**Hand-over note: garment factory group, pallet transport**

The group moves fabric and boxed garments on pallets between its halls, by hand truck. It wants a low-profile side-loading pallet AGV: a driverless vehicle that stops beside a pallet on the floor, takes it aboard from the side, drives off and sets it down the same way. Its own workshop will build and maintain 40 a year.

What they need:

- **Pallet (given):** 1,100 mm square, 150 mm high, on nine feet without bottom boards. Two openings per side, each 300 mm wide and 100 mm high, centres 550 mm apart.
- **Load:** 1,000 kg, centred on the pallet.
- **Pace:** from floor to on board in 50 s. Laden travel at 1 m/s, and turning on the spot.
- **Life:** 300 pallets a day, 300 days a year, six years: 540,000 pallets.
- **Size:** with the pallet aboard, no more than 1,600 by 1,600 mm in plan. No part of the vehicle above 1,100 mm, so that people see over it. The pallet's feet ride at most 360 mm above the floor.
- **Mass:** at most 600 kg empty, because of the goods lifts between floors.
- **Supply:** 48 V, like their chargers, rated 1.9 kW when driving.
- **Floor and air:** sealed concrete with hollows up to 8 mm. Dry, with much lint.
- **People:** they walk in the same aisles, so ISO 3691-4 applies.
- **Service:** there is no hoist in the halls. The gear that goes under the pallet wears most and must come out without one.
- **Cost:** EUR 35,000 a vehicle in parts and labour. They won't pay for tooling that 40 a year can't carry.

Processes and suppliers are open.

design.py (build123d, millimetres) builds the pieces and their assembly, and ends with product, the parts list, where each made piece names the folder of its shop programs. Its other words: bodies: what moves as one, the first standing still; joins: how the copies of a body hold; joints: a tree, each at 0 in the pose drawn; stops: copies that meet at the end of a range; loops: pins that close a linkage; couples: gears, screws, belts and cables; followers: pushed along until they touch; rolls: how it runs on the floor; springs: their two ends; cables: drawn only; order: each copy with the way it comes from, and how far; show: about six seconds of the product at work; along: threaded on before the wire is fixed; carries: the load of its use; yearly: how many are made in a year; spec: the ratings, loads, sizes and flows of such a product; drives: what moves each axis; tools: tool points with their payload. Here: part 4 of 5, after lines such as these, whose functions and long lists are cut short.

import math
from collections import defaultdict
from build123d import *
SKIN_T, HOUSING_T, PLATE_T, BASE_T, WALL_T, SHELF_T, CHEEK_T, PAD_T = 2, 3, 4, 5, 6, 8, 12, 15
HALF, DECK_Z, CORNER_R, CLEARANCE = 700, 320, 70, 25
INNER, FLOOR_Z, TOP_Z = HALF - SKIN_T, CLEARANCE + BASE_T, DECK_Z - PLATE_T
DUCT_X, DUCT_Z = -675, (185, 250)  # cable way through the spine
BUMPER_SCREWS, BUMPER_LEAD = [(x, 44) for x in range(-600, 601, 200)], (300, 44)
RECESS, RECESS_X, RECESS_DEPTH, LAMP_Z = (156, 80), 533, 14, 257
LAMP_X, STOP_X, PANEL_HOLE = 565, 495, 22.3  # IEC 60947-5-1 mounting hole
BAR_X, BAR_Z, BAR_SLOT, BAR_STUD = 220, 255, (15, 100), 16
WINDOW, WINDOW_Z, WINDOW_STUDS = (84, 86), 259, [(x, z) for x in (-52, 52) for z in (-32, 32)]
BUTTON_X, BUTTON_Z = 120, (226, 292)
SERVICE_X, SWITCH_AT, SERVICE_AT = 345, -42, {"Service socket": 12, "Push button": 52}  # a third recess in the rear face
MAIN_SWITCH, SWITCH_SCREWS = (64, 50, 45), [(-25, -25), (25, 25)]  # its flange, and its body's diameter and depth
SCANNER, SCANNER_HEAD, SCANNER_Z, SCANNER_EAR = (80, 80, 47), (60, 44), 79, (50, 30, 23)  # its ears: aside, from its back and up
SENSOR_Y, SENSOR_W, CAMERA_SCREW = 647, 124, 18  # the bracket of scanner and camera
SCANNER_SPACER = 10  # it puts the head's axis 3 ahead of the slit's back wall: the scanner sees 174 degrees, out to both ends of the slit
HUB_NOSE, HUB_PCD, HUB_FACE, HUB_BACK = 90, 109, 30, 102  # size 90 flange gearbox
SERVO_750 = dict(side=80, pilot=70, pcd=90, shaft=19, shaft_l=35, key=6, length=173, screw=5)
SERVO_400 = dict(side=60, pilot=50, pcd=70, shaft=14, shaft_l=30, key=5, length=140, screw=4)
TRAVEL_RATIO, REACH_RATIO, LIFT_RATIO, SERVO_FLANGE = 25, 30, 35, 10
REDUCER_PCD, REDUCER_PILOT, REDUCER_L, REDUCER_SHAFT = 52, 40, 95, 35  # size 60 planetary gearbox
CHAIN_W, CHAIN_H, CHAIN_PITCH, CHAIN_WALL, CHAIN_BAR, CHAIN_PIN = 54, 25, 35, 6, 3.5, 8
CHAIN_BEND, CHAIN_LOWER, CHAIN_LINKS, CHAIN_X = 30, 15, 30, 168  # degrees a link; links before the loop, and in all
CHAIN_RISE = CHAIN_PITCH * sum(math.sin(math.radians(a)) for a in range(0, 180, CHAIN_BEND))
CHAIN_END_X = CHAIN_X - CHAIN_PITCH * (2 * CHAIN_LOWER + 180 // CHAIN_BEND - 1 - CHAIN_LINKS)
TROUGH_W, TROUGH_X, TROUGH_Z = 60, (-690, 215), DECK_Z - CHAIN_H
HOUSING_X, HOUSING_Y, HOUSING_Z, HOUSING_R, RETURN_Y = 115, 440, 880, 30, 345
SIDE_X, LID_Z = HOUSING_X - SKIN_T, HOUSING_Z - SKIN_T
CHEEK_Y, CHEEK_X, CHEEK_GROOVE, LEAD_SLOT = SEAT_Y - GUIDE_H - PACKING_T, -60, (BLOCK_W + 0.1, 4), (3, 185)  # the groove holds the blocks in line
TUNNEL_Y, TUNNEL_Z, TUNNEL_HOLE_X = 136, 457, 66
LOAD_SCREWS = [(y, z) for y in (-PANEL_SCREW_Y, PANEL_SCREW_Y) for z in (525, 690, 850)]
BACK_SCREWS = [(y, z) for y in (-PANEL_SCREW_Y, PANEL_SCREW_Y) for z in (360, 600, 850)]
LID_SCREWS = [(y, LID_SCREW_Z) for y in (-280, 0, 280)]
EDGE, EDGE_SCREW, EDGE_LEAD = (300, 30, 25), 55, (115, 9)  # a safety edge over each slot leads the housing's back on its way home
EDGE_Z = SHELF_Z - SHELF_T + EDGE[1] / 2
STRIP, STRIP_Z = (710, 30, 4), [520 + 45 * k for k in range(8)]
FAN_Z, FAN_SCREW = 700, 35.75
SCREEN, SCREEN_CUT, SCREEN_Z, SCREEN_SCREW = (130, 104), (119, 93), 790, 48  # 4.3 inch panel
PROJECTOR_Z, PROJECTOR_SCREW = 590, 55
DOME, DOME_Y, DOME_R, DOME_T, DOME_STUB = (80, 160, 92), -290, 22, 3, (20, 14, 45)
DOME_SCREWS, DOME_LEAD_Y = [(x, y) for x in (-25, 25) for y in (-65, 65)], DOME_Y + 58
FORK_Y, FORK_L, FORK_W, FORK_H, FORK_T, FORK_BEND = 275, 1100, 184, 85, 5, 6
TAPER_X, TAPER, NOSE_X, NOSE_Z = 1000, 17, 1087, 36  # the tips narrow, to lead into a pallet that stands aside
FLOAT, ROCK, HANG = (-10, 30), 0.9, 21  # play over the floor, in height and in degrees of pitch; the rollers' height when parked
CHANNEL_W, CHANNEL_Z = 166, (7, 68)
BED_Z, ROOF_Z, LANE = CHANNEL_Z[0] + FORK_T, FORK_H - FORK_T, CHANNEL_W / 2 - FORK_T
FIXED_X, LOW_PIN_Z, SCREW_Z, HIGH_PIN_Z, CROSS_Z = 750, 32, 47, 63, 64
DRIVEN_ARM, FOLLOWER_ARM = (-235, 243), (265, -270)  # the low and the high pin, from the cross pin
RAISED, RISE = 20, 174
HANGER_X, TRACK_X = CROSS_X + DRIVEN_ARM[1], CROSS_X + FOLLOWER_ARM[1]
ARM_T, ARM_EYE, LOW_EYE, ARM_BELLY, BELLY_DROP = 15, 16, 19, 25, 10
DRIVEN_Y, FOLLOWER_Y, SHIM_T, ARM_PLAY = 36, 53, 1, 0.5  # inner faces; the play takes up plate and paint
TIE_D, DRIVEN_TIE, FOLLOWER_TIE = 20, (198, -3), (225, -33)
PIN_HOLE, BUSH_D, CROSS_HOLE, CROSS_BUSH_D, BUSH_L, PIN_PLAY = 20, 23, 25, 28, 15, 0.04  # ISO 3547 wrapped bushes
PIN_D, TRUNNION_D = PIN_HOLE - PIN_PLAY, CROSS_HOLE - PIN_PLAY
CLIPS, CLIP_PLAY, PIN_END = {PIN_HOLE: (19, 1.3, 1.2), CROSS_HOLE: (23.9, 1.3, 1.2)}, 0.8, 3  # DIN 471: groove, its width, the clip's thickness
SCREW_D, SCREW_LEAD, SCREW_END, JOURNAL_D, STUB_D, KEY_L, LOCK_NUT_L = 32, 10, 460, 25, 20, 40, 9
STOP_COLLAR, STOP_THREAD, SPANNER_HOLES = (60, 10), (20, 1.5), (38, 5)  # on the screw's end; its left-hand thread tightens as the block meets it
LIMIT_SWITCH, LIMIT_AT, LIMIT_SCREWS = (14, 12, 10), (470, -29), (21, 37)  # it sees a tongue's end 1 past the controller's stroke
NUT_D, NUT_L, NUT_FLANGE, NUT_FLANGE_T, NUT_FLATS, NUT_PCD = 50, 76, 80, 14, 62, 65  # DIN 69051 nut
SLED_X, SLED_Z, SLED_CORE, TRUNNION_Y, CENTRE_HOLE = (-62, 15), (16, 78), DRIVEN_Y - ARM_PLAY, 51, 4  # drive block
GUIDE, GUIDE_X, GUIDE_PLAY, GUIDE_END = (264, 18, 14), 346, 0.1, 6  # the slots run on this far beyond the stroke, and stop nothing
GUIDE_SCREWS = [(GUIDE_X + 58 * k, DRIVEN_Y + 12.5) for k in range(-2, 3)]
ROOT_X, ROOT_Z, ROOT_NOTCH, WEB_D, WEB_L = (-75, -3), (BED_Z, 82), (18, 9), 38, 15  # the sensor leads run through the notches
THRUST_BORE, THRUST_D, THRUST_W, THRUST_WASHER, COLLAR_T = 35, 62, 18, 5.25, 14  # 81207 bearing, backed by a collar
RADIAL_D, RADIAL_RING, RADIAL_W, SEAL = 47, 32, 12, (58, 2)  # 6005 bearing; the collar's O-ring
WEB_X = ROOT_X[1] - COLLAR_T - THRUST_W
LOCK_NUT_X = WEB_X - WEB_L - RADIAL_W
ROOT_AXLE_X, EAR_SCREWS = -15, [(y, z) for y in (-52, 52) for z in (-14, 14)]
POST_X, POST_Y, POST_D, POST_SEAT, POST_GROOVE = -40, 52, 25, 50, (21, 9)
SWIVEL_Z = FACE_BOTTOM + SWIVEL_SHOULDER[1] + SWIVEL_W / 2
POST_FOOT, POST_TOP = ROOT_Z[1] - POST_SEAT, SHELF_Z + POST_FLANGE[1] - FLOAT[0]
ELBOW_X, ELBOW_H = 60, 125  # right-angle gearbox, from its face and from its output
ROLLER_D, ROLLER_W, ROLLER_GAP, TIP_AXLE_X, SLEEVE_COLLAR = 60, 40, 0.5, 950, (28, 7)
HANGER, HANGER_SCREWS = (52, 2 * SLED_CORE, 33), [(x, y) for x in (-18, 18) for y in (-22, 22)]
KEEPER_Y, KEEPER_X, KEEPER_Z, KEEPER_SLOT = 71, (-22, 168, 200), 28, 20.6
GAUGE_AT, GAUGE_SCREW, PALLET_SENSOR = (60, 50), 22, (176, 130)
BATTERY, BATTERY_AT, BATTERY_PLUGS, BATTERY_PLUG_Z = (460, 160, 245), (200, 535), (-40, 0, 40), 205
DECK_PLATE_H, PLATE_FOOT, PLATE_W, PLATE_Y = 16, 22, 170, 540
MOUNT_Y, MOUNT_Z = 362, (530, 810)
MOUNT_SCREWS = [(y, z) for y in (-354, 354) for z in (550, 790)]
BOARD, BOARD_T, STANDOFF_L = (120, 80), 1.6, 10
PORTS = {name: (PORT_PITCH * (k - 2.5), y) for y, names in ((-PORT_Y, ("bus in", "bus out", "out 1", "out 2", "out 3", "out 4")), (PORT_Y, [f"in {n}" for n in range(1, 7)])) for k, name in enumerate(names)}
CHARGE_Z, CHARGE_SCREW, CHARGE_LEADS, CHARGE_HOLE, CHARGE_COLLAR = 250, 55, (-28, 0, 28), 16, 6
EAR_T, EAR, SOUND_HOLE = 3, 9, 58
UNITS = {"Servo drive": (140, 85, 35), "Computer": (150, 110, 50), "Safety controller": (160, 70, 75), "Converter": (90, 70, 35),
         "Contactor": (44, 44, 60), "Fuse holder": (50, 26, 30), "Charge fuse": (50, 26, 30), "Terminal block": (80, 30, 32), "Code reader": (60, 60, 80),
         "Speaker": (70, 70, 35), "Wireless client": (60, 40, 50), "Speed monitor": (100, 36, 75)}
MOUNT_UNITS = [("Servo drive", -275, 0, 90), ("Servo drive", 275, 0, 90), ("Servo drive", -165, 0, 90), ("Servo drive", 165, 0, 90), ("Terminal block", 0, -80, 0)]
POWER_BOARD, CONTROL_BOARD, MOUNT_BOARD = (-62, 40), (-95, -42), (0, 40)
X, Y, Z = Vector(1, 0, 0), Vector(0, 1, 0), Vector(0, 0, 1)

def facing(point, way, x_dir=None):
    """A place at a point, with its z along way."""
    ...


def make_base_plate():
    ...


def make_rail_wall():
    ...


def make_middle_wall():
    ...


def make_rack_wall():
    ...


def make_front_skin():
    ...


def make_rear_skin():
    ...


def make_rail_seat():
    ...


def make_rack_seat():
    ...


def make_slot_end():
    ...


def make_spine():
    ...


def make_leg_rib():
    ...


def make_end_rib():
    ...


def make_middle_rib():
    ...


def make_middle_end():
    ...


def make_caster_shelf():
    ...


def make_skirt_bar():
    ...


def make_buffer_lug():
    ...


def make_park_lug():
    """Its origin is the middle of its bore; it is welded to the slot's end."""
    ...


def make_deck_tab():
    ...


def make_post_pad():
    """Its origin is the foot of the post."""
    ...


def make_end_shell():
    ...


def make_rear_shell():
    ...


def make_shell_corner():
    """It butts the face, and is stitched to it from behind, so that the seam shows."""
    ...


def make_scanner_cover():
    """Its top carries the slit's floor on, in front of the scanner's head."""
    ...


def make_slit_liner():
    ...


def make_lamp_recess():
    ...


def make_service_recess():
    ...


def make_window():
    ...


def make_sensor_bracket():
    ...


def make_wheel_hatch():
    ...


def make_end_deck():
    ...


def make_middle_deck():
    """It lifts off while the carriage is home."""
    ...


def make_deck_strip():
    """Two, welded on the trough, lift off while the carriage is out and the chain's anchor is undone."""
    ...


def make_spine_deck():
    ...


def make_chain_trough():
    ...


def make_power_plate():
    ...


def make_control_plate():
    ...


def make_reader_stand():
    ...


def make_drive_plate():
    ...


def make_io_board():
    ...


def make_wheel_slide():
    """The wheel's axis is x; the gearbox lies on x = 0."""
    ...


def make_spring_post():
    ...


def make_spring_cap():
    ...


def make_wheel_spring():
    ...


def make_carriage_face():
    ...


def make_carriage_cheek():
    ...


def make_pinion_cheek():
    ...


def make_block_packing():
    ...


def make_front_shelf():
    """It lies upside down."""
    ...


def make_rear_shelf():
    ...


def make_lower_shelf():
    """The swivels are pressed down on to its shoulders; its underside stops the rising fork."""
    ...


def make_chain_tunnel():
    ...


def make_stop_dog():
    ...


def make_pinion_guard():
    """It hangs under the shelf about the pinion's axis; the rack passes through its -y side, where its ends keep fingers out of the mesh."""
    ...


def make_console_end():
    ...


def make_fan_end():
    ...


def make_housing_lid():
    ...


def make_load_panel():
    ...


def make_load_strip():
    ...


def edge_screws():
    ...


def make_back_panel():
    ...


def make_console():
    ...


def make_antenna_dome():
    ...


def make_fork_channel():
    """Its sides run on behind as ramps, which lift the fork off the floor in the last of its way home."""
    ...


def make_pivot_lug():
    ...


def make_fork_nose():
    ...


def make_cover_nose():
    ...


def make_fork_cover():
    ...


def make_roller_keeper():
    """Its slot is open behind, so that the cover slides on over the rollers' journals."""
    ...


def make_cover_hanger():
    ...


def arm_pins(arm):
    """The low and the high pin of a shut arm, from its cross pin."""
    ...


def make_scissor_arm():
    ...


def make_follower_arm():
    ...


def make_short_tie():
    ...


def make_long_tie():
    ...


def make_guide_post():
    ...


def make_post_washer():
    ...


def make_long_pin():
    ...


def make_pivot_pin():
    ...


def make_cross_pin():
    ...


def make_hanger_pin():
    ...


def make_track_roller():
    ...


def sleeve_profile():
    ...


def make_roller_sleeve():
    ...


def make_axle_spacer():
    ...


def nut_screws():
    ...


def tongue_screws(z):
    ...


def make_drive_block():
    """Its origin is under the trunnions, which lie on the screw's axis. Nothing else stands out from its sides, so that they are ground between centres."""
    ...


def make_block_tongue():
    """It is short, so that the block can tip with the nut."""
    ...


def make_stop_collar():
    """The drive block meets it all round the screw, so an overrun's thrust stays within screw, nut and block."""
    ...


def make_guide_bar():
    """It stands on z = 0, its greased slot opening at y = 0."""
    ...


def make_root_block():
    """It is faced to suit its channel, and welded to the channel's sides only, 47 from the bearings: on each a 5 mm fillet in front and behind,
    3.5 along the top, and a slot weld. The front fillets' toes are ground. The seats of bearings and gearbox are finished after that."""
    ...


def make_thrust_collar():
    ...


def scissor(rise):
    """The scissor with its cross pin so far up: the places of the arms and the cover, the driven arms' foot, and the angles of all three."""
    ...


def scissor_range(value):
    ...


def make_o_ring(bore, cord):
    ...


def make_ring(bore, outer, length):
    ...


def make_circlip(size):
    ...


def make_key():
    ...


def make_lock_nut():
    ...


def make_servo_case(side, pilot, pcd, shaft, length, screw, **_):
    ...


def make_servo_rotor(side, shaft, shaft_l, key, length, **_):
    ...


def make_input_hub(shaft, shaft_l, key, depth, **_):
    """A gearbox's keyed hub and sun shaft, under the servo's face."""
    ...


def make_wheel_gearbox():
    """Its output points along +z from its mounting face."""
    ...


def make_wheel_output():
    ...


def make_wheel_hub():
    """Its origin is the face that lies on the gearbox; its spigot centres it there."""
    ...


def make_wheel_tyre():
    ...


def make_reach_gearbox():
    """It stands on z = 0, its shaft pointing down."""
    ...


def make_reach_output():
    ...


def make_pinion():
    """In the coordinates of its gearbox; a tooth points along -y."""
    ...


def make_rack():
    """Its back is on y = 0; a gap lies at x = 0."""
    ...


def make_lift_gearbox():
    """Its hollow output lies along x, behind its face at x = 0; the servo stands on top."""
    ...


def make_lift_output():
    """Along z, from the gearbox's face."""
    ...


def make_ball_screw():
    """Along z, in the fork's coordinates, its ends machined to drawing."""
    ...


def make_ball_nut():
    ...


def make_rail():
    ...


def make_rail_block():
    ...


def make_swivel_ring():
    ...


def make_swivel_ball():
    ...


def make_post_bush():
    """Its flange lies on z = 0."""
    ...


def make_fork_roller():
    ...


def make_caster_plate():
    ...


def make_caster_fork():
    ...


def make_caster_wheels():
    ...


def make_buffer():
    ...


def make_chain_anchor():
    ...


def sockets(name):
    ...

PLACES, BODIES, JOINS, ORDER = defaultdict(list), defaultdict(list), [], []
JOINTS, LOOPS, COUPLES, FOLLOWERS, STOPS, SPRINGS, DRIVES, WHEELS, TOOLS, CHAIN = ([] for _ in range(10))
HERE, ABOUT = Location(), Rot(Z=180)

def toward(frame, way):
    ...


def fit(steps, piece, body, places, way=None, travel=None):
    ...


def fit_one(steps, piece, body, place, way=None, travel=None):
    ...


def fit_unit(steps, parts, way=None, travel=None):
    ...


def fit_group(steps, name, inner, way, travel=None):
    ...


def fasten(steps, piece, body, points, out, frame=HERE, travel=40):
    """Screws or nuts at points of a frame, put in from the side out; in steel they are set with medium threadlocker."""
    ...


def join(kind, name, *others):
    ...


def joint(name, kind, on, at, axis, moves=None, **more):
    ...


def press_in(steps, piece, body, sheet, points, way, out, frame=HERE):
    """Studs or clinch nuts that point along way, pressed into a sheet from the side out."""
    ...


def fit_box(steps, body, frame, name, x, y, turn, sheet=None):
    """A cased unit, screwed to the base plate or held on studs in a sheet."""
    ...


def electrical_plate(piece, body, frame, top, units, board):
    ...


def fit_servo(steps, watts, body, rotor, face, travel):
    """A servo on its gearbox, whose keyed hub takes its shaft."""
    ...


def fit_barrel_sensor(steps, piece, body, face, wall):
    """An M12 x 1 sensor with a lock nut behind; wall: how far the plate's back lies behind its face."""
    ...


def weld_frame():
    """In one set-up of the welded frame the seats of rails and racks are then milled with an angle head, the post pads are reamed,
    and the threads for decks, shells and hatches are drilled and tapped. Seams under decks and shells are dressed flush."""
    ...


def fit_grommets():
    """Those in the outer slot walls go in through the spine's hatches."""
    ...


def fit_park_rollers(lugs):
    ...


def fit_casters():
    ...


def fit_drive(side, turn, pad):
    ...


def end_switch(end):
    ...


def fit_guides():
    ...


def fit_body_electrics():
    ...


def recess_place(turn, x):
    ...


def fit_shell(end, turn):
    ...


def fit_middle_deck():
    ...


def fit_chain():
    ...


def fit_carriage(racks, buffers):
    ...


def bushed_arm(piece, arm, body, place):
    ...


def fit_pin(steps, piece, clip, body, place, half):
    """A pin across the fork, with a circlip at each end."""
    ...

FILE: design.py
def fit_fork(end, side, bearings, park_roller):
    fork, pose = Pos(HOUSING_X, side * FORK_Y), scissor(RAISED)
    bed, cover, sled, screw, rotor, driven, follower = (f"{end} {part}" for part in ("fork", "fork cover", "drive block", "ball screw", "lift rotor", "driven arms", "follower arms"))
    roof, climbing, falling = (fork * pose[part] for part in ("cover", "driven", "follower"))
    at = lambda x, y, z: (fork * Pos(x, y, z)).position
    along = lambda x, way: fork * facing((x, 0, SCREW_Z), X * way)
    foot, hanger, track = pose["foot"].X, roof * Pos(HANGER_X, 0, HIGH_PIN_Z), falling * Pos(arm_pins(FOLLOWER_ARM)[1])
    hands, steps, collar, inner, outer, lid = ((-1, "near"), (1, "far")), [], [], [], [], []

    trough = fit_one(steps, "Fork channel", bed, fork)
    join("weld", trough, *fit(steps, "Pivot lug", bed, [fork * Pos(FIXED_X, s * (DRIVEN_Y + ARM_PLAY + ARM_T / 2), LOW_PIN_Z) for s in (-1, 1)], Z, 70))
    join("weld", trough, fit_one(steps, "Fork nose", bed, fork, Z, 70), housing := fit_one(steps, "Root block", bed, fork, Z, 70))
    fit_barrel_sensor(steps, "Photo sensor", bed, fork * facing((NOSE_X + 3, 0, NOSE_Z), X), FORK_T + 3)
    fit_one(steps, "Height sensor", bed, fork * Pos(*GAUGE_AT, BED_Z), Z, 70)
    fasten(steps, "Button screw M4x8", bed, [(GAUGE_AT[0] + s * GAUGE_SCREW, GAUGE_AT[1], BED_Z + EAR_T) for s in (-1, 1)], Z, fork, 70)
    fit_one(steps, "Limit switch", bed, limit := fork * Pos(*LIMIT_AT, BED_Z), Z, 70)
    fasten(steps, "Button screw M4x8", bed, [(x, 0, EAR_T) for x in LIMIT_SCREWS], Z, limit, 70)
    for s, hand in hands:
        roller, place = f"{end} {hand} tip roller", fork * facing((TIP_AXLE_X, s * ROLLER_GAP / 2, ROLLER_D / 2), Y * s)
        fit_one(steps, "Fork roller", roller, place, Z, 80)
        fit_one(steps, "Axle spacer", bed, place * Pos(Z=ROLLER_W + ROLLER_GAP / 2), Z, 80)
        joint(roller, "hinge", bed, (place * Pos(Z=ROLLER_W / 2)).position, Y)
    fit_pin(steps, "Long pin", "Circlip", bed, fork * Pos(TIP_AXLE_X, 0, ROLLER_D / 2), CHANNEL_W / 2)
    fit_unit(steps, [("Thrust bearing seat", bed, along(WEB_X, 1)), ("Thrust bearing", screw, along(WEB_X + THRUST_WASHER, 1))], [X * 40, Z * 80])
    fit_one(collar, "Thrust collar", screw, along(ROOT_X[1], -1))
    fit_one(collar, "Collar seal", screw, along(ROOT_X[1] - COLLAR_T / 2, -1), X, 20)
    fit_group(steps, f"{end} collar", collar, [X * 55, Z * 80])

    fit_one(inner, "Drive block", sled, fork * Pos(X=foot))
    fit(inner, "Block tongue", sled, [fork * Pos(foot, 0, SLED_Z[0]) * turn for turn in (HERE, ABOUT)], -Z, 20)
    fasten(inner, "Flat screw M5x12", sled, tongue_screws(SLED_Z[0]), -Z, fork * Pos(X=foot))
    for s, hand in hands:
        fit_group(inner, f"{end} {hand} driven arm", bushed_arm("Scissor arm", DRIVEN_ARM, driven, climbing * Pos(Y=s * (DRIVEN_Y + ARM_T / 2))), Y * s, 30)
    fit_one(inner, "Short tie", driven, climbing * facing((DRIVEN_TIE[0], 0, DRIVEN_TIE[1]), Y), Z, 50)
    for s in (-1, 1):
        fasten(inner, "Flat screw M6x25", driven, [(DRIVEN_TIE[0], s * (DRIVEN_Y + ARM_T), DRIVEN_TIE[1])], Y * s, climbing, 70)
    fit_one(inner, "Cover hanger", cover, roof * Pos(HANGER_X, 0, ROOF_Z), Z, 50)
    fit_one(inner, "Hanger pin", cover, hanger * facing((0, 0, 0), Y), Y, 120)
    fasten(inner, "Set screw M6x16", cover, [(PIN_D / 2 + 16, 0, 0)], X, hanger)
    nut = along(foot + SLED_X[0], 1)
    spindle = fit_unit(inner, [("Ball screw", screw, along(0, 1)), ("Ball nut", sled, nut)], -X, 300)
    fasten(inner, "Cap screw M8x30", sled, [(x, y, -NUT_FLANGE_T) for x, y in nut_screws()], -Z, nut, 340)
    fit_one(inner, "Stop collar", screw, along(SCREW_END + STOP_COLLAR[1] / 2, 1), [X * 20, Z * 100])
    fit_group(steps, f"{end} driven arms", inner, [X * 130, Z * 100])
    for s in (-1, 1):
        fit_one(steps, "Guide bar", bed, fork * Pos(GUIDE_X, s * DRIVEN_Y, BED_Z) * Rot(Z=90 - 90 * s), [Y * s * 17, Z * 100])
    fasten(steps, "Flat screw M5x16", bed, [(x, s * y, CHANNEL_Z[0]) for s in (-1, 1) for x, y in GUIDE_SCREWS], -Z, fork)
    fit_unit(steps, [("Rear bearing outer", bed, along(LOCK_NUT_X, 1)), ("Rear bearing inner", screw, along(LOCK_NUT_X, 1))], -X, 140)
    fit_one(steps, "Shaft nut", screw, fork * facing((LOCK_NUT_X, 0, SCREW_Z), -X, Z), -X, 140)
    fasten(steps, "Set screw M5x6", screw, [(LOCK_NUT_X - LOCK_NUT_L / 2, 0, SCREW_Z + JOURNAL_D / 2 + 6)], Z, fork)
    fit_one(steps, "Key", screw, fork * Pos(ROOT_X[0] - 26, 0, SCREW_Z + STUB_D / 2 - 3.5), Z, 30)

    for s, hand in hands:
        arm_steps = bushed_arm("Follower arm", FOLLOWER_ARM, follower, falling * Pos(Y=s * (FOLLOWER_Y + ARM_T / 2)))
        roller, eye = f"{end} {hand} track roller", track * facing((0, s * FOLLOWER_Y, 0), Y * s)
        fit_one(arm_steps, "Track roller", roller, eye, -Y * s, 30)
        fit_one(arm_steps, "Circlip", roller, eye * Pos(Z=ARM_T + CLIP_PLAY), Y * s, 20)
        joint(roller, "hinge", follower, (eye * Pos(Z=ARM_T / 2)).position, Y)
        if s < 0:
            outer += arm_steps
            fit_one(outer, "Long tie", follower, falling * facing((FOLLOWER_TIE[0], 0, FOLLOWER_TIE[1]), Y), Y, 30)
        else:
            fit_group(outer, f"{end} {hand} follower arm", arm_steps, Y, 30)
        fasten(outer, "Flat screw M6x25", follower, [(FOLLOWER_TIE[0], s * (FOLLOWER_Y + ARM_T), FOLLOWER_TIE[1])], Y * s, falling, 70)
    fit_group(steps, f"{end} follower arms", outer, [Z * 32, X * 90, Z * 150])
    for piece, body, place, half in (("Cross pin", driven, climbing, FOLLOWER_Y + ARM_T), ("Pivot pin", bed, fork * Pos(FIXED_X, 0, LOW_PIN_Z), CHANNEL_W / 2)):
        fit(steps, "Cross shim", body, [place * facing((0, s * (DRIVEN_Y + ARM_T + ARM_PLAY), 0), Y * s) for s in (-1, 1)], Z, 120)
        fit_pin(steps, piece, "Cross circlip", body, place, half)

    top = fit_one(lid, "Fork cover", cover, roof)
    join("weld", top, *fit(lid, "Roller keeper", cover, [roof * Pos(TRACK_X, s * (KEEPER_Y + PLATE_T / 2)) for s in (-1, 1)], -Z, 70), fit_one(lid, "Cover nose", cover, roof, -Z, 50))
    fit_group(steps, f"{end} cover", lid, [X * 45, Z * 100])
    fasten(steps, "Flat screw M5x16", cover, [(HANGER_X + x, y, FORK_H) for x, y in HANGER_SCREWS], Z, roof)
    for s, hand in hands:
        roller, stub = f"{end} {hand} root roller", fork * facing((ROOT_AXLE_X, s * CHANNEL_W / 2, ROLLER_D / 2), Y * s)
        length = sleeve_profile()[-1][1]
        fit_one(steps, "Roller sleeve", bed, stub, Y * s, 20)
        fit_one(steps, "Fork roller", roller, stub * Pos(Z=SLEEVE_COLLAR[1] + ROLLER_GAP / 2), Y * s, 60)
        fit_one(steps, "Washer M12", bed, stub * Pos(Z=length), Y * s, 20)
        fasten(steps, "Hex bolt M12x70", bed, [(0, 0, length + 2.5)], Z, stub, 80)
        joint(roller, "hinge", bed, (stub * Pos(Z=SLEEVE_COLLAR[1] + ROLLER_W / 2)).position, Y)

    # The fork rolls into its slot along the floor, and its posts go in from above; it comes out the same way.
    fit_group(ORDER, f"{end} fork", steps, X, 800)
    fit(ORDER, "Guide post", bed, [fork * Pos(POST_X, s * POST_Y) for s in (-1, 1)], Z, 860)
    fasten(ORDER, "Set screw M8x20", bed, [(POST_X - POST_GROOVE[0] / 2 - 20, s * POST_Y, SCREW_Z) for s in (-1, 1)], -X, fork, 130)
    caps = fit(ORDER, "Post washer", bed, [fork * Pos(POST_X, s * POST_Y, POST_TOP) for s in (-1, 1)], Z, 550)
    fasten(ORDER, "Cap screw M8x20", bed, [(POST_X, s * POST_Y, POST_TOP + WALL_T) for s in (-1, 1)], Z, fork, 550)
    elbow = fork * Pos(ROOT_X[0], 0, SCREW_Z)
    face = elbow * Pos(-ELBOW_X, 0, ELBOW_H)
    gearbox = fit_unit(ORDER, [("Lift gearbox", bed, elbow), ("Lift gearbox input", rotor, face), ("Lift gearbox output", screw, along(ROOT_X[0], 1))], [-X * 200, Z * 320])
    fasten(ORDER, "Cap screw M6x20", bed, [(-10, y, z) for y, z in EAR_SCREWS], -X, elbow, 130)
    motor = fit_servo(ORDER, 750, bed, rotor, face, 720)

    pitch, rise, lift, (shelf, bush) = f"{end} pitch", f"{end} float", f"{end} lift", bearings[side]
    # Its weight rests the fork on the floor, which sets its height and its pitch, 15 up or down at the tip until the posts' necks meet their bushes.
    # The posts take no bending until it is parked.
    joint(pitch, "hinge", "carriage", at(POST_X, 0, SWIVEL_Z), Y, f"{end} swivels", range=[-ROCK, ROCK], holds_by="load", after={rise: 0})
    joint(rise, "slide", f"{end} swivels", at(POST_X, POST_Y, SWIVEL_Z), Z, bed, range=FLOAT)
    joint(lift, "slide", bed, at(foot, 0, SCREW_Z), X, sled, range=LIFT_RANGE, after={pitch: 0, rise: 0})
    joint(screw, "hinge", bed, at(LOCK_NUT_X + RADIAL_W / 2, 0, SCREW_Z), X)
    joint(driven, "hinge", sled, at(foot, 0, SCREW_Z), -Y, range=scissor_range(lambda s: s["climb"]))
    joint(cover, "hinge", driven, hanger.position, Y, range=scissor_range(lambda s: s["fold"]))
    joint(follower, "hinge", bed, at(FIXED_X, 0, LOW_PIN_Z), Y, range=scissor_range(lambda s: s["fall"]))
    LOOPS.append({"between": [driven, follower], "at": climbing.position, "axis": Y})
    LOOPS.append({"between": [cover, f"{end} far track roller"], "type": "slot", "at": track.position, "axis": Y, "along": toward(roof, X)})
    STOPS.extend([{"joint": rise, "at": FLOAT[1], "between": [housing, shelf]}, {"joint": rise, "at": FLOAT[0], "between": [caps[1], bush]}])
    FOLLOWERS.append({"joint": rise, "between": [trough, park_roller], "toward": -1})
    COUPLES.append({"follows": screw, "drive": lift, "ratio": -360 / SCREW_LEAD, "between": spindle, "unit": True})
    COUPLES.append({"follows": rotor, "drive": screw, "ratio": LIFT_RATIO, "between": gearbox[1:], "unit": True})
    # 2.39 N m at 3000 rpm, through 35:1 and a 10 mm lead at 81 %, push the block with 42.6 kN; the drive's current limit holds the peak to 70 kN, and the pull to 5.
    # 500 kg ask 41 kN at a 100 mm pallet entry, 48 at 90, and 4 at the top. Their cubic mean of 13 kN gives the nut 700,000 pallets at a load factor of 1.2.
    # At the peak the nut has a static safety of 1.7 and the thrust bearing 2.7, the bushes see 93 MPa of their 140, and the channel 180.
    # Past the top of the stroke the limit switch stops the drive after 1 mm, and the stop collar after 3. Its friction takes two thirds of the torque,
    # which leaves 25 kN: 40 MPa on the block's face, 70 in the collar's thread. At the bottom the scissor lies down on itself.
    DRIVES.append({"joint": lift, "by": motor, "rated": 42600, "peak": 70000, "speed": 14.3, "brake": True})
    TOOLS.append({"on": top, "at": (roof * Pos(FORK_L / 2, 0, FORK_H)).position, "payload_kg": 500})


def close_housing():
    mount = facing((HOUSING_T - SIDE_X, 0, sum(MOUNT_Z) / 2), X)
    fit_group(ORDER, "drive plate", electrical_plate("Drive plate", "carriage", mount, SKIN_T, MOUNT_UNITS, MOUNT_BOARD), [X * 12, Z * 380])
    fasten(ORDER, "Nut M5", "carriage", [(HOUSING_T + SKIN_T - SIDE_X, y, z) for y, z in MOUNT_SCREWS], X)
    lid, back, panel, dome = [], [], [], Pos(0, DOME_Y, HOUSING_Z)
    sheet = fit_one(lid, "Housing lid", "carriage", HERE)
    for side in (-1, 1):
        press_in(lid, "Clinch nut", "carriage", sheet, [(side * (SIDE_X - SKIN_T), y, z) for y, z in LID_SCREWS], -X * side, -X * side)
    fit_one(lid, "Lid grommet", "carriage", Pos(0, DOME_LEAD_Y, LID_Z), Z, 20)
    fit_box(lid, "carriage", dome, "Wireless client", 0, 0, 90, sheet)
    fit_one(lid, "Antenna dome", "carriage", dome, Z, 70)
    fasten(lid, "Tapping screw", "carriage", [(x, y, -SKIN_T) for x, y in DOME_SCREWS], -Z, dome)
    fit_group(ORDER, "lid", lid, Z, 50)
    fit_one(back, "Back panel", "carriage", Pos(X=-SIDE_X))
    # The edges meet a hand at the slots' ends before any steel does, switch under 50 N and give 15 mm more. The carriage creeps the last 200 mm
    # at 50 mm/s, and stops in 3 mm; from full speed it needs 12.
    fit(back, "Back edge", "carriage", [facing((-HOUSING_X, s * FORK_Y, EDGE_Z), -X, Y * s) for s in (-1, 1)], -X, 20)
    fasten(back, "Button screw M4x8", "carriage", [(-SIDE_X, y, z) for y, z in edge_screws()], X)
    fit_group(ORDER, "back panel", back, [-X * 20, Z * 600])
    fasten(ORDER, "Button screw M4x8", "carriage", [(-HOUSING_X, y, z) for y, z in BACK_SCREWS + LID_SCREWS], -X)
    sheet = fit_one(panel, "Load panel", "carriage", Pos(X=SIDE_X))
    join("glue", sheet, *fit(panel, "Load strip", "carriage", [Pos(HOUSING_X, 0, z) for z in STRIP_Z], X, 20))
    fit_group(ORDER, "load panel", panel, X, 30)
    fasten(ORDER, "Button screw M4x8", "carriage", [(HOUSING_X, y, z) for y, z in LOAD_SCREWS + LID_SCREWS], X)


LIFT_RANGE = scissor_range(lambda s: s["foot"].X)  # of the drive block
PADS, LUGS = weld_frame()
PARK_ROLLERS = fit_park_rollers(LUGS)
fit_grommets()
fit_casters()
fit_drive("right", HERE, PADS[1])
fit_drive("left", ABOUT, PADS[-1])
RACKS, BUFFERS = fit_guides()
fit_body_electrics()
fit_shell("front", HERE)
fit_shell("rear", ABOUT)
fit_middle_deck()
fit_chain()
BEARINGS = fit_carriage(RACKS, BUFFERS)
fit_fork("front", -1, BEARINGS, PARK_ROLLERS[-1])
fit_fork("rear", 1, BEARINGS, PARK_ROLLERS[1])
close_housing()


def copies(name, piece):
    return [place * piece for place in PLACES[name]]


# Cables

def course(d, *run):
    """A cable along corners, each bent to over three diameters; a body's name holds the corners that follow it."""
    corners = []
    for item in run:
        if isinstance(item, str):
            body = item
        else:
            corners.append((body, Vector(item)))
    ways = [(b - a).normalized() for (_, a), (_, b) in zip(corners, corners[1:])]
    through = [[*corners[0], ways[0]]]
    for (body, corner), before, after in zip(corners[1:], ways, ways[1:]):
        lead = 3.1 * d * math.tan(math.radians(before.get_angle(after)) / 2)
        through += [[body, corner - before * lead, before], [body, corner + after * lead, after]]
    return through + [[*corners[-1], ways[-1]]]


def cable(d, finish, *courses):
    """Between two courses a cable hangs in a free loop."""
    CABLES.append({"d": d, "finish": finish, "through": [point for part in courses for point in part]})


def wire(d, finish, *run):
    cable(d, finish, course(d, *run))


def at(point, **changes):
    """A point with some of its coordinates changed."""
    return Vector(*(changes.get(axis, value) for axis, value in zip("xyz", Vector(point))))


def socket(copy, k, side=0):
    """The top of a unit's k-th socket; one that takes two cables has them on its sides -1 and 1."""
    name, number = copy.rsplit("-", 1)
    return (PLACES[name][int(number) - 1] * Pos(sockets(name)[k], 4 * side, UNITS[name][2])).position


def port(board, name):
    return (PLACES["IO board"][board] * Pos(*PORTS[name], BOARD_T)).position


def motor_socket(watts, number, k):
    """The power (0) or encoder (1) socket of a servo."""
    sizes = SERVO_750 if watts == 750 else SERVO_400
    return (PLACES[f"Servo {watts} W"][number] * Pos(sizes["side"] / 2 + 16, 22 * k - 11, sizes["length"] - 13)).position


def jumper(d, finish, body, a, b, **level):
    wire(d, finish, body, a, at(a, **level), at(b, **level), b)


def duct(row, column, height):
    """A lane through the lower (0) or upper (1) holes of the spine's cable way."""
    return {"x": DUCT_X + 5 * column, "z": DUCT_Z[row] + height}


def to_duct(end, lane):
    """Up from a socket in an end leg, and along the leg to a lane."""
    return [end, at(end, z=lane["z"]), at(end, **lane)]


def through_chain(d, y, start, finish):
    rise = TROUGH_Z + CHAIN_H / 2
    lower = course(d, "frame", *start, (-40, y, TRUNK_Z), (TROUGH_X[1] + 40, y, TRUNK_Z), (TROUGH_X[1] + 40, y, rise), (CHAIN_X, y, rise))
    links = [[link, (place * Pos(Y=y)).position, toward(place * Rot(Y=-bend / 2), X)] for link, place, bend in CHAIN]
    return lower, links, course(d, "carriage", (CHAIN_END_X + CHAIN_PITCH, y, rise + CHAIN_RISE), (TUNNEL_HOLE_X + 4, y, rise + CHAIN_RISE), *finish)


def service_terminal(x, y, depth):
    return (recess_place(ABOUT, SERVICE_X) * Pos(x, y, SKIN_T - depth)).position


def wire_power():
    minus, charge, plus = (Vector(BATTERY_AT[0] - BATTERY[0] / 2 - 16, BATTERY_AT[1] + y, FLOOR_Z + BATTERY_PLUG_Z) for y in BATTERY_PLUGS)
    fuse, block_ = socket("Fuse holder-1", 1), socket("Terminal block-1", 3, 1)
    for finish, pole, load, row in ((RED, plus, fuse, -12), (CORD, minus, block_, 12)):
        feed, out = (service_terminal(SWITCH_AT + x, row, MAIN_SWITCH[2]) for x in (-12, 12))
        wire(8, finish, "frame", pole, at(feed, y=pole.Y), feed)
        wire(8, finish, "frame", out, at(out, y=load.Y), at(load, z=150), load)
    jumper(8, RED, "frame", socket("Fuse holder-1", 0, -1), socket("Contactor-1", 0, -1), z=140)
    jumper(8, RED, "frame", socket("Contactor-1", 1, -1), socket("Contactor-2", 1, -1), z=155)
    jumper(8, RED, "frame", socket("Contactor-2", 0, 1), socket("Terminal block-1", 2, 1), z=140)
    tap, key = socket("Fuse holder-1", 0, 1), Vector(-BUTTON_X, HALF - 35, BUTTON_Z[1])
    wire(3, RED, "frame", tap, at(tap, z=key.Z - 4), at(key - Z * 4, y=tap.Y), key - Z * 4)
    supply = socket("Converter-1", 3, 1)
    wire(3, RED, "frame", key + Z * 4, at(key + Z * 4, y=635), (supply.X, 635, key.Z - 20), at(supply, z=key.Z - 20), supply)
    jumper(3, CORD, "frame", socket("Terminal block-1", 3, -1), socket("Converter-1", 3, -1), z=120)
    relay, coil, back, out = socket("Contactor-3", 0, -1), socket("Contactor-3", 0, 1), socket("Terminal block-1", 1, 1), socket("Charge fuse-1", 1, -1)
    for lead, d, finish, x, y, end in ((2, 6, RED, DUCT_X + 2, PLATE_Y, relay), (1, 3, SAFETY, DUCT_X - 6, 560, coil), (0, 6, CORD, DUCT_X + 7, 525, back)):
        start = Vector(CHARGE_COLLAR - INNER, CHARGE_LEADS[lead], CHARGE_Z)
        wire(d, finish, "frame", start, at(start, x=x), (x, y, CHARGE_Z), (-420, y, CHARGE_Z), (-330, y, 180), at(end, z=180), end)
    for finish, row, y, end in ((RED, 5, 620, socket("Charge fuse-1", 0, -1)), (CORD, -5, 590, socket("Terminal block-1", 2, -1))):
        pole = service_terminal(SERVICE_AT["Service socket"] - 4, row, 30)
        wire(6, finish, "frame", pole, at(pole, y=y), at(pole, y=y, z=168), at(end, z=168), end)
    jumper(6, RED, "frame", socket("Contactor-3", 1, 1), socket("Charge fuse-1", 0, 1), z=112)
    wire(6, RED, "frame", out, at(out, z=charge.Z - 10), at(charge - Z * 10, x=out.X), charge - Z * 10)
    data = port(0, "bus out")
    wire(4, SIGNAL, "frame", charge + Z * 8, at(charge + Z * 8, x=data.X), at(data, z=180), data)


def wire_release():
    """From the service socket through the button to both travel drives."""
    pole = service_terminal(SERVICE_AT["Service socket"] + 5, 0, 30)
    feed, out = (service_terminal(SERVICE_AT["Push button"] + x, 0, 35) for x in (-5, 5))
    lane, end = duct(1, -1.4, -5), socket("Servo drive-2", 5, -1)
    jumper(4, CORD, "frame", pole, feed, y=630)
    wire(4, CORD, "frame", out, at(out, y=600), at(out, y=600, **lane), at(end, **lane), at(end, z=lane["z"]), end)
    jumper(4, CORD, "frame", socket("Servo drive-2", 5, 1), socket("Servo drive-1", 5, -1), z=125)


def wire_travel():
    for number, (side, s) in enumerate((("right", 1), ("left", -1))):
        drive, lane = f"Servo drive-{2 - number}", duct(1, s, -13)
        feed, end = socket("Terminal block-1", 1 - number, -1), socket(drive, 6)
        wire(9, POWER, "frame", *to_duct(feed, lane), at(end, y=end.Y + 5 + 5 * s, **lane), at(end, y=end.Y + 5 + 5 * s, z=lane["z"], x=-200), at(end, z=lane["z"]), end)
        for k, (d, finish) in enumerate(((8, POWER), (6, ENCODER))):
            plug = motor_socket(750, number, k)
            start = socket(drive, 4 if plug.Y > 0 else 2)
            cable(d, finish, course(d, "frame", start, at(start, z=162)), course(d, f"{side} wheel slide", at(plug, z=162), plug))
        lane, end, y = duct(1, s, -6.2), socket(drive, 3), -20 - 5 * s
        wire(6, ENCODER, "frame", *to_duct(socket("Speed monitor-1", 1 + number, s), lane), at(end, y=y, **lane), at(end, y=y, z=lane["z"]), at(end, z=195), end)
    for k, finish, source, column in ((0, SIGNAL, socket("Computer-1", 0, 1), 1), (1, SAFETY, socket("Safety controller-1", 0, 1), -1)):
        lane, end = duct(1, column, -12), socket("Servo drive-1", k, 1)
        wire(5, finish, "frame", *to_duct(source, lane), at(end, **lane), at(end, z=lane["z"]), end)
        jumper(5, finish, "frame", socket("Servo drive-1", k, -1), socket("Servo drive-2", k), z=125)
    lane, end = duct(1, 1, 0), socket("Code reader-1", 0)
    wire(6, DATA, "frame", *to_duct(socket("Computer-1", 1, -1), lane), at(end, y=-70, **lane), at(end, y=-70, z=lane["z"]), at(end, z=205), end)


def wire_end(e, board):
    """The lamps, buttons and sensors of the front (-1) or rear (1) face."""
    recess = e * (HALF - RECESS_DEPTH - SKIN_T)

    def along_shell(start, depth, height, end):
        lane = at(start, y=e * depth, z=height)
        return [at(start, z=height), lane, at(lane, x=end.X), at(end, z=height), end]

    for k, s in enumerate((-1, 1)):
        lamp, bar = Vector(s * LAMP_X, recess - e * 35, LAMP_Z), Vector(s * BAR_X, e * (INNER - 12), BAR_Z)
        wire(4, CORD, "frame", lamp, lamp - Y * e * 20, *along_shell(lamp - Y * e * 20, 688, 182, port(board, f"out {4 * k + 1 - k}")))
        wire(4, CORD, "frame", bar, bar - Y * e * 14, *along_shell(bar - Y * e * 14, 672, 190, port(board, f"out {k + 2}"))[1:])
    for k, z in enumerate(BUTTON_Z[:1 if e > 0 else 2]):
        button = Vector(-e * BUTTON_X, e * (HALF - 35), z)
        end = socket("Safety controller-1", 3, -1) if k else port(board, "in 6")
        turn = button - Y * e * (15 + 6 * k)
        wire(4, SIGNAL, "frame", button, turn, *along_shell(turn, 680, 198 - 16 * k, end))
    left, right = (Vector(s * STOP_X, recess - e * 45, LAMP_Z) for s in (-1, 1))
    loops = [[stop - Z * 5, stop - Z * 5 - Y * e * 20, at(stop - Y * e * 20, z=206), at(stop, y=e * 678, z=206)] for stop in (left, right)]
    wire(5, SAFETY, "frame", *loops[0], *reversed(loops[1]))

    stop, edge = left + Z * 5, Vector(-e * BUMPER_LEAD[0], e * HALF, BUMPER_LEAD[1])
    inside = e * (SENSOR_Y - 21)
    scanner, camera = Vector(-e * SCANNER[0] / 2, inside + e * SCANNER_SPACER, SCANNER_Z + 20), Vector(0, e * SENSOR_Y, WINDOW_Z)
    safety = lambda k: socket("Safety controller-1", k, e)
    eye, beside = socket("Computer-1", 2, e), scanner - X * e * 30
    fields, select = scanner - Z * 12, socket("Speed monitor-1", 4 if e < 0 else 3, e)
    below = fields - X * e * 40
    if e < 0:
        wire(5, SAFETY, "frame", stop, at(stop, y=safety(1).Y), at(safety(1), z=stop.Z), safety(1))
        wire(4, SAFETY, "frame", edge, at(edge, y=-600), at(edge, y=-600, z=150), at(safety(4), x=edge.X, z=182), at(safety(4), z=182), safety(4))
        for finish, start, corner, end, height in ((SAFETY, scanner, beside, safety(5), 170), (SAFETY, fields, below, select, 180), (DATA, camera, at(camera, y=inside), eye, 215)):
            wire(6, finish, "frame", start, corner, at(corner, z=height), at(end, z=height), end)
        return
    for d, finish, start, end, lane in (
            (5, SAFETY, [stop, at(stop, y=590), at(stop, y=590, z=198)], safety(1), duct(0, 1, 13)),
            (4, SAFETY, [edge, at(edge, y=645), at(edge, y=645, z=190), at(edge, y=600, z=190)], safety(2), duct(0, 1, 5)),
            (6, SAFETY, [scanner, beside, at(beside, y=inside, z=190)], safety(3), duct(0, -1, 5)),
            (6, SAFETY, [fields, below, at(below, y=inside - 8, z=204)], select, duct(0, 0, 19)),
            (6, DATA, [camera, at(camera, y=inside), (-42, inside, camera.Z), (-42, inside, 198)], eye, duct(0, -1, 13))):
        wire(d, finish, "frame", *start, at(start[-1], **lane), *reversed(to_duct(end, lane)))


def wire_control():
    for d, finish, rear, front, lane in (
            (7, RED, socket("Converter-1", 0), socket("Computer-1", 3, 1), duct(0, -1, -4)),
            (5, SIGNAL, port(0, "bus in"), socket("Computer-1", 3, -1), duct(0, 1, -4)),
            (5, SAFETY, socket("Contactor-2", 1, 1), socket("Safety controller-1", 0, -1), duct(0, 0, -13))):
        wire(d, finish, "frame", *to_duct(rear, lane), *reversed(to_duct(front, lane)))
    jumper(5, SAFETY, "frame", socket("Contactor-1", 0, 1), socket("Contactor-2", 0, -1), z=128)
    lane, coil = duct(0, -1.2, -11), socket("Contactor-3", 1, -1)
    wire(3, SAFETY, "frame", *to_duct(socket("Safety controller-1", 6, 1), lane), at(coil, y=612, **lane), (-400, 612, lane["z"]), at(coil, z=lane["z"]), coil)
    jumper(5, SIGNAL, "frame", socket("Computer-1", 0, -1), port(1, "bus in"), z=135)
    jumper(5, SIGNAL, "frame", socket("Computer-1", 1, 1), socket("Safety controller-1", 5, 1), z=145)
    jumper(5, SAFETY, "frame", socket("Safety controller-1", 7), socket("Speed monitor-1", 0), z=155)
    jumper(4, CORD, "frame", socket("Computer-1", 6), socket("Speaker-1", 0), z=175)
    for end, finish, plug, y in ((-1, SAFETY, socket("Safety controller-1", 4, 1), -476), (1, SIGNAL, port(1, "in 1"), -566)):
        back = end_switch(end).position - Y * 40
        wire(4, finish, "frame", back, at(back, y=y), at(plug, y=y, z=back.Z), at(plug, z=145), plug)


def wire_housing():
    front, rear, near, far = (f"Servo drive-{n}" for n in (3, 4, 5, 6))  # the lifts', then the reach's
    client, gap = [socket("Wireless client-1", 0, s) for s in (-1, 1)], DOME_LEAD_Y
    over = lambda end, x: [at(end, x=x), end]
    edge = lambda s, dy: [(x, s * (FORK_Y - EDGE_LEAD[0]) + dy, z) for x, z in ((-85 + 4 * dy, 480), (-85 + 4 * dy, EDGE_Z), (PLATE_T - HOUSING_X, EDGE_Z))]
    bus, halt, power = port(2, "bus in"), socket(far, 6), socket("Terminal block-2", 0)
    for d, finish, y, source, lane, lane_y, finish_run in (
            (11, POWER, 15, socket("Terminal block-1", 0, 1), duct(1, 0, 13), 45, [(70, 15, 500), *over(power, 70)]),
            (7, SIGNAL, 5.5, socket("Computer-1", 4), duct(1, 1, 12), -35, [(70, 5.5, 640), *over(bus, 70)]),
            (6, SAFETY, -1.5, socket("Safety controller-1", 2, -1), duct(1, -1, 0), -45, [(70, -1.5, 490), (80, 30, 560), *over(halt, 80)]),
            (6, DATA, -8, socket("Computer-1", 5), duct(1, -1, 12), -55, [(70, -8, 600), (client[0].X, gap, 800), at(client[0], y=gap, z=955), at(client[0], z=955), client[0]]),
            (4, SAFETY, -13.5, socket("Safety controller-1", 6, -1), duct(1, -1, 6), -65, [(70, -13.5, 480), *edge(-1, 2)])):
        start = [*to_duct(source, lane), (lane["x"], lane_y, lane["z"]), (-400, lane_y, lane["z"]), (-200, lane_y, TRUNK_Z)]
        cable(d, finish, *through_chain(d, y, start, finish_run))
    release = socket("Servo drive-1", 5, 1)
    cable(4, CORD, *through_chain(4, -18, [release, at(release, z=TRUNK_Z)], [(70, -18, 540), *over(socket(near, 6, -1), 60)]))
    jumper(4, CORD, "carriage", socket(near, 6, 1), socket(far, 4), x=-20)
    wire(4, SAFETY, "carriage", *reversed(edge(-1, -2)), *edge(1, -2))
    for d, k, side, drive, x in ((9, 1, 0, front, -44), (7, 2, 1, near, -24), (7, 2, -1, far, -24), (9, 3, 0, rear, -44)):
        jumper(d, POWER, "carriage", socket("Terminal block-2", k, side), socket(drive, 0), x=x)
    for start, end, x in ((port(2, "bus out"), socket(front, 6), -50), (socket(front, 4), socket(near, 4), -40), (socket(near, 1), socket(far, 1, 1), -50), (socket(far, 1, -1), socket(rear, 1), -50)):
        jumper(5, SIGNAL, "carriage", start, end, x=x)
    for start, end, x in ((socket(far, 5), socket(rear, 5), -50), (socket(rear, 6), socket(near, 5, -1), -30), (socket(near, 5, 1), socket(front, 5), -50)):
        jumper(6, SAFETY, "carriage", start, end, x=x)
    for number, drive in enumerate((near, far)):
        for k, (d, finish) in enumerate(((7, POWER), (6, ENCODER))):
            plug = motor_socket(400, number, k)
            wire(d, finish, "carriage", plug, at(plug, x=80), *over(socket(drive, 2 + k), 80))
    screen, lamp = (Vector(0, -HOUSING_Y, z) for z in (SCREEN_Z, PROJECTOR_Z))
    wire(6, DATA, "carriage", client[1], at(client[1], z=955), at(client[1], y=gap, z=955), (client[1].X, gap, SCREEN_Z + 6), screen + Z * 6 + X * client[1].X)
    wire(4, CORD, "carriage", screen - Z * 6, at(screen - Z * 6, y=-200), *over(port(2, "out 1"), 0))
    wire(4, CORD, "carriage", lamp, at(lamp, y=-400), (30, -380, 760), at(port(2, "out 2"), x=30, z=760), *over(port(2, "out 2"), 30))
    fan = Vector(30, HOUSING_Y - HOUSING_T - 12, FAN_Z + 40)
    wire(3, CORD, "carriage", fan, at(fan, z=770), at(port(2, "out 3"), x=30, z=770), *over(port(2, "out 3"), 30))


def wire_fork(end, side, number, drive):
    fork, bed = Pos(HOUSING_X, side * FORK_Y), f"{end} fork"
    for k, (d, finish) in enumerate(((8, POWER), (6, ENCODER))):
        plug, start = motor_socket(750, number, k), socket(drive, 2 + k)
        cable(d, finish, course(d, bed, plug, at(plug, x=86), at(plug, x=86, z=start.Z - 140)), course(d, "carriage", at(start, x=-60), start))
    low, edge, near, slot = BED_Z + 2.1, -side * (LANE - FORK_BEND), -side * (LANE - 13), side * (LEAD_SLOT[1] - FORK_Y)
    rise = lambda x, y: [(x, y, low), (x, y, 90), (x, slot, 140)]
    tip = [(NOSE_X - 37, 0, NOSE_Z), (1028, 0, NOSE_Z), (1003, edge, low), *rise(-112, edge)]
    gauge = [(GAUGE_AT[0] - 15, GAUGE_AT[1], BED_Z + 8), (30, GAUGE_AT[1], BED_Z + 8), (12, near, low), *rise(-125, near)]
    for k, run in enumerate((tip, gauge)):
        corners, plug = [(fork * Pos(p)).position for p in run], port(2, f"in {3 * (side > 0) + k + 1}")
        top = at(corners[-1], z=640)
        cable(4, SIGNAL, course(4, bed, *corners, top), course(4, "carriage", at(top, y=top.Y - side * 110, z=800), at(plug, x=top.X, z=800), at(plug, x=top.X), plug))
    between, tail = (edge + near) / 2, LIMIT_AT[0] + LIMIT_SCREWS[1] + 6
    corners = [(fork * Pos(p)).position for p in ((tail, LIMIT_AT[1], low), (tail + 15, LIMIT_AT[1], low), (tail + 15, between, low), *rise(-131, between))]
    top, plug = at(corners[-1], z=480), socket(drive, 4 if side > 0 else 1)
    cable(3, SIGNAL, course(3, bed, *corners, top), course(3, "carriage", at(plug, x=-55), plug))
    back, plug = Vector(SIDE_X - 39, side * PALLET_SENSOR[0], PALLET_SENSOR[1]), port(2, f"in {3 * (side > 0) + 3}")
    riser = at(back, x=16, y=side * LEAD_SLOT[1])
    wire(4, SIGNAL, "carriage", back, at(back, x=50), riser, at(riser, z=810), at(plug, x=riser.X, z=810), at(plug, x=riser.X), plug)

# Supply and wiring
# 48 V, 100 A and 150 A for 10 s from the battery (its own fuse and BMS), through both poles of the main switch on the rear face, a 100 A fuse and two contactors
#   in series to terminal block 1, in 16 mm2 (d 8). Travel draws 40 A rated and 115 A peak, the two lifts 45 A as they take up a pallet, and never both at once.
# The charging contacts, 30 A, go through a third contactor and a 40 A fuse to the battery's charge socket in 6 mm2 (d 6). That contactor's coil has an output
#   of the safety controller to itself, in series with the coded dock switch in the contact plate (d 3), so the contacts are dead away from the charger.
#   The service socket feeds the same fuse past the contactor (6 mm2, d 6), so a hand charger wakes a flat battery. Both return by block 1 and the main switch.
# Brake release, 24 V, 2 A: a rescue pack on the service socket's small poles feeds, while the button beside it is held, the release inputs of the travel drives
#   and, through the chain, of the reach drives (2 x 0.75 mm2, d 4). It needs no battery, fuse or controller of the vehicle; 350 N then push it, laden. The lifts stay braked.
# 48 V from block 1's fused ways to the left and right travel drives (40 A, 2 x 4 mm2, d 9), and through the chain to block 2 (50 A, 2 x 6 mm2, d 11),
#   which feeds the two lift drives (2 x 4 mm2, d 9) and the two reach drives (2 x 2.5 mm2, d 7).
# Each servo has a power cable with its brake's pair (d 8, or 7 for the reach) and an encoder cable (d 6) from its own drive.
#   Each fork's limit switch goes to its lift drive's limit input (d 3).
# 24 V, 10 A from the converter, which the key switch feeds from the fuse holder's own 10 A way, to the computer (d 7). Its fused outlets,
#   with CAN, feed the three IO boards, the safety controller and the drives' logic; it also drives the speaker.
# Ethernet with power: computer to code reader and both cameras, and through the chain to the wireless client and touch panel.
# Front and rear IO boards: lamps on outputs 1 and 4, light bars on 2 and 3, the lower push button on input 6;
#   front input 1: the outer end switch of the reach; rear bus out: the battery's CAN.
# CAN runs from the computer to both travel drives in turn, and through the chain to the housing's IO board and its four drives.
# Housing IO board: touch panel, line projector and fan on outputs 1 to 3; each fork's tip, height and pallet sensors on three inputs.
# Safety controller, 19 of 20 inputs: from each end two channels each for the stop buttons and the scanner, and an 8k2 pair for the safety edge (12);
#   the housing's two back edges in series, through the chain (2, d 4); the home switch of the reach (2), without which the travel drives get no torque;
#   the upper front button, its reset (1); the contactors' feedback (2).
#   7 of 8 outputs: the main contactors (2), the charge contactor (1), and the safe torque off of the travel drives (2) and, through the chain,
#   of the other four (2); without them the brakes close.
# Speed monitor, on the safety controller's bus and supply (d 5): each travel drive passes its motor's sin/cos signals on to it (d 6), and four output pairs
#   pick the field set of both scanners (d 6). The leading one guards 0.3 m up to 0.3 m/s, 0.7 m up to 0.7 and 1.5 m up to 1.2; the trailing one is off, so the
#   vehicle can back away. Overspeed takes the torque off. No scanner sees the flanks, so it holds the corners to 0.3 m/s in a turn on the spot, 18 degrees a second.
# The runs are tied down every 200 mm, in the spine through its hatches, and the forks' sensor leads are bonded into the channel's corner, clear of all that moves; one cable near the chain still needs a holder.
CABLES, TRUNK_Z = [], 236
RED, CORD, POWER, ENCODER, SIGNAL, SAFETY, DATA = (f"{colour} rubber" for colour in ("red", "black", "#c8601c", "#2c6e3c", "grey", "yellow", "#2a5ca8"))
wire_power()
wire_release()
wire_travel()
wire_end(-1, 1)
wire_end(1, 0)
wire_control()
wire_housing()
wire_fork("front", -1, 2, "Servo drive-3")
wire_fork("rear", 1, 3, "Servo drive-4")

if __name__ == "__main__":
    assembly = Compound(children=[
        *copies("Base plate", make_base_plate()),  # Base plate
        *copies("Rail wall", make_rail_wall()),  # Rail wall
        *copies("Middle wall", make_middle_wall()),  # Middle wall
        *copies("Rack wall", make_rack_wall()),  # Rack wall
        *copies("Front skin", make_front_skin()),  # Front skin
        *copies("Rear skin", make_rear_skin()),  # Rear skin
        *copies("Rail seat", make_rail_seat()),  # Rail seat
        *copies("Rack seat", make_rack_seat()),  # Rack seat
        *copies("Slot end", make_slot_end()),  # Slot end
        *copies("Spine", make_spine()),  # Spine
        *copies("Leg rib", make_leg_rib()),  # Leg rib
        *copies("End rib", make_end_rib()),  # End rib
        *copies("Middle rib", make_middle_rib()),  # Middle rib
        *copies("Middle end", make_middle_end()),  # Middle end
        *copies("Caster shelf", make_caster_shelf()),  # Caster shelf
        *copies("Skirt bar", make_skirt_bar()),  # Skirt bar
        *copies("Buffer lug", make_buffer_lug()),  # Buffer lug
        *copies("Park lug", make_park_lug()),  # Park lug
        *copies("Deck tab", make_deck_tab()),  # Deck tab
        *copies("Post pad", make_post_pad()),  # Post pad
        *copies("End deck", make_end_deck()),  # End deck
        *copies("Middle deck", make_middle_deck()),  # Middle deck
        *copies("Deck strip", make_deck_strip()),  # Deck strip
        *copies("Spine deck", make_spine_deck()),  # Spine deck
        *copies("End shell", make_end_shell()),  # End shell
        *copies("Rear shell", make_rear_shell()),  # Rear shell
        *copies("Shell corner", make_shell_corner()),  # Shell corner
        *copies("Slit liner", make_slit_liner()),  # Slit liner
        *copies("Lamp recess", make_lamp_recess()),  # Lamp recess
        *copies("Service recess", make_service_recess()),  # Service recess
        *copies("Wheel hatch", make_wheel_hatch()),  # Wheel hatch
        *copies("Scanner cover", make_scanner_cover()),  # Scanner cover
        *copies("Chain trough", make_chain_trough()),  # Chain trough
        *copies("Window", make_window()),  # Window
        *copies("Sensor bracket", make_sensor_bracket()),  # Sensor bracket
        *copies("Power plate", make_power_plate()),  # Power plate
        *copies("Control plate", make_control_plate()),  # Control plate
        *copies("Reader stand", make_reader_stand()),  # Reader stand
        *copies("Drive plate", make_drive_plate()),  # Drive plate
        *copies("IO board", make_io_board()),  # IO board
        *copies("Wheel slide", make_wheel_slide()),  # Wheel slide
        *copies("Spring post", make_spring_post()),  # Spring post
        *copies("Spring cap", make_spring_cap()),  # Spring cap
        *copies("Wheel spring", make_wheel_spring()),  # Wheel spring
        *copies("Carriage face", make_carriage_face()),  # Carriage face
        *copies("Carriage cheek", make_carriage_cheek()),  # Carriage cheek
        *copies("Pinion cheek", make_pinion_cheek()),  # Pinion cheek
        *copies("Front shelf", make_front_shelf()),  # Front shelf
        *copies("Rear shelf", make_rear_shelf()),  # Rear shelf
        *copies("Lower shelf", make_lower_shelf()),  # Lower shelf
        *copies("Chain tunnel", make_chain_tunnel()),  # Chain tunnel
        *copies("Console end", make_console_end()),  # Console end
        *copies("Fan end", make_fan_end()),  # Fan end
        *copies("Housing lid", make_housing_lid()),  # Housing lid
        *copies("Back panel", make_back_panel()),  # Back panel
        *copies("Block packing", make_block_packing()),  # Block packing
        *copies("Pinion guard", make_pinion_guard()),  # Pinion guard
        *copies("Stop dog", make_stop_dog()),  # Stop dog
        *copies("Load panel", make_load_panel()),  # Load panel
        *copies("Load strip", make_load_strip()),  # Load strip
        *copies("Console", make_console()),  # Console
        *copies("Antenna dome", make_antenna_dome()),  # Antenna dome
        *copies("Fork channel", make_fork_channel()),  # Fork channel
        *copies("Pivot lug", make_pivot_lug()),  # Pivot lug
        *copies("Fork nose", make_fork_nose()),  # Fork nose
        *copies("Scissor arm", make_scissor_arm()),  # Scissor arm
        *copies("Follower arm", make_follower_arm()),  # Follower arm
        *copies("Fork cover", make_fork_cover()),  # Fork cover
        *copies("Cover nose", make_cover_nose()),  # Cover nose
        *copies("Roller keeper", make_roller_keeper()),  # Roller keeper
        *copies("Cover hanger", make_cover_hanger()),  # Cover hanger
        *copies("Short tie", make_short_tie()),  # Short tie
        *copies("Long tie", make_long_tie()),  # Long tie
        *copies("Roller sleeve", make_roller_sleeve()),  # Roller sleeve
        *copies("Drive block", make_drive_block()),  # Drive block
        *copies("Block tongue", make_block_tongue()),  # Block tongue
        *copies("Stop collar", make_stop_collar()),  # Stop collar
        *copies("Root block", make_root_block()),  # Root block
        *copies("Thrust collar", make_thrust_collar()),  # Thrust collar
        *copies("Long pin", make_long_pin()),  # Long pin
        *copies("Pivot pin", make_pivot_pin()),  # Pivot pin
        *copies("Cross pin", make_cross_pin()),  # Cross pin
        *copies("Hanger pin", make_hanger_pin()),  # Hanger pin
        *copies("Guide post", make_guide_post()),  # Guide post
        *copies("Track roller", make_track_roller()),  # Track roller
        *copies("Axle spacer", make_axle_spacer()),  # Axle spacer
        *copies("Post washer", make_post_washer()),  # Post washer
        *copies("Guide bar", make_guide_bar()),  # Guide bar
        *copies("Servo 750 W", make_servo_case(**SERVO_750)),  # Servo 750 W
        *copies("Servo 750 W rotor", make_servo_rotor(**SERVO_750)),  # Servo 750 W rotor
        *copies("Servo 400 W", make_servo_case(**SERVO_400)),  # Servo 400 W
        *copies("Servo 400 W rotor", make_servo_rotor(**SERVO_400)),  # Servo 400 W rotor
        *copies("Wheel gearbox", make_wheel_gearbox()),  # Wheel gearbox
        *copies("Wheel gearbox input", make_input_hub(**SERVO_750, depth=HUB_BACK - 15)),  # Wheel gearbox input
        *copies("Wheel gearbox output", make_wheel_output()),  # Wheel gearbox output
        *copies("Wheel hub", make_wheel_hub()),  # Wheel hub
        *copies("Wheel tyre", make_wheel_tyre()),  # Wheel tyre
        *copies("Reach gearbox", make_reach_gearbox()),  # Reach gearbox
        *copies("Reach gearbox input", make_input_hub(**SERVO_400, depth=REDUCER_L - 20)),  # Reach gearbox input
        *copies("Reach gearbox output", make_reach_output()),  # Reach gearbox output
        *copies("Pinion", make_pinion()),  # Pinion
        *copies("Rack", make_rack()),  # Rack
        *copies("Lift gearbox", make_lift_gearbox()),  # Lift gearbox
        *copies("Lift gearbox input", make_input_hub(**SERVO_750, depth=ELBOW_H - 28.1)),  # Lift gearbox input
        *copies("Lift gearbox output", make_lift_output()),  # Lift gearbox output
        *copies("Ball screw", make_ball_screw()),  # Ball screw
        *copies("Ball nut", make_ball_nut()),  # Ball nut
        *copies("Thrust bearing seat", make_ring(THRUST_BORE + 2, THRUST_D - 0.04, THRUST_WASHER)),  # Thrust bearing seat
        *copies("Thrust bearing", make_ring(THRUST_BORE, THRUST_D - 1, THRUST_W - THRUST_WASHER)),  # Thrust bearing
        *copies("Rear bearing inner", make_ring(JOURNAL_D, RADIAL_RING, RADIAL_W)),  # Rear bearing inner
        *copies("Rear bearing outer", make_ring(RADIAL_RING + 0.6, RADIAL_D, RADIAL_W)),  # Rear bearing outer
        *copies("Collar seal", make_o_ring(*SEAL)),  # Collar seal
        *copies("Shaft nut", make_lock_nut()),  # Shaft nut
        *copies("Key", make_key()),  # Key
        *copies("Bush", make_ring(PIN_HOLE + 0.02, BUSH_D + 0.04, BUSH_L)),  # Bush
        *copies("Cross bush", make_ring(CROSS_HOLE + 0.02, CROSS_BUSH_D + 0.05, BUSH_L)),  # Cross bush
        *copies("Cross shim", make_ring(CROSS_HOLE + 0.1, 35, SHIM_T)),  # Cross shim
        *copies("Cross circlip", make_circlip(CROSS_HOLE)),  # Cross circlip
        *copies("Circlip", make_circlip(PIN_HOLE)),  # Circlip
        *copies("Rail", make_rail()),  # Rail
        *copies("Rail block", make_rail_block()),  # Rail block
        *copies("Swivel ring", make_swivel_ring()),  # Swivel ring
        *copies("Swivel ball", make_swivel_ball()),  # Swivel ball
        *copies("Post bush", make_post_bush()),  # Post bush
        *copies("Fork roller", make_fork_roller()),  # Fork roller
        *copies("Caster plate", make_caster_plate()),  # Caster plate
        *copies("Caster fork", make_caster_fork()),  # Caster fork
        *copies("Caster wheels", make_caster_wheels()),  # Caster wheels
        *copies("Buffer", make_buffer()),  # Buffer
        *copies("Chain anchor", make_chain_anchor()),  # Chain anchor
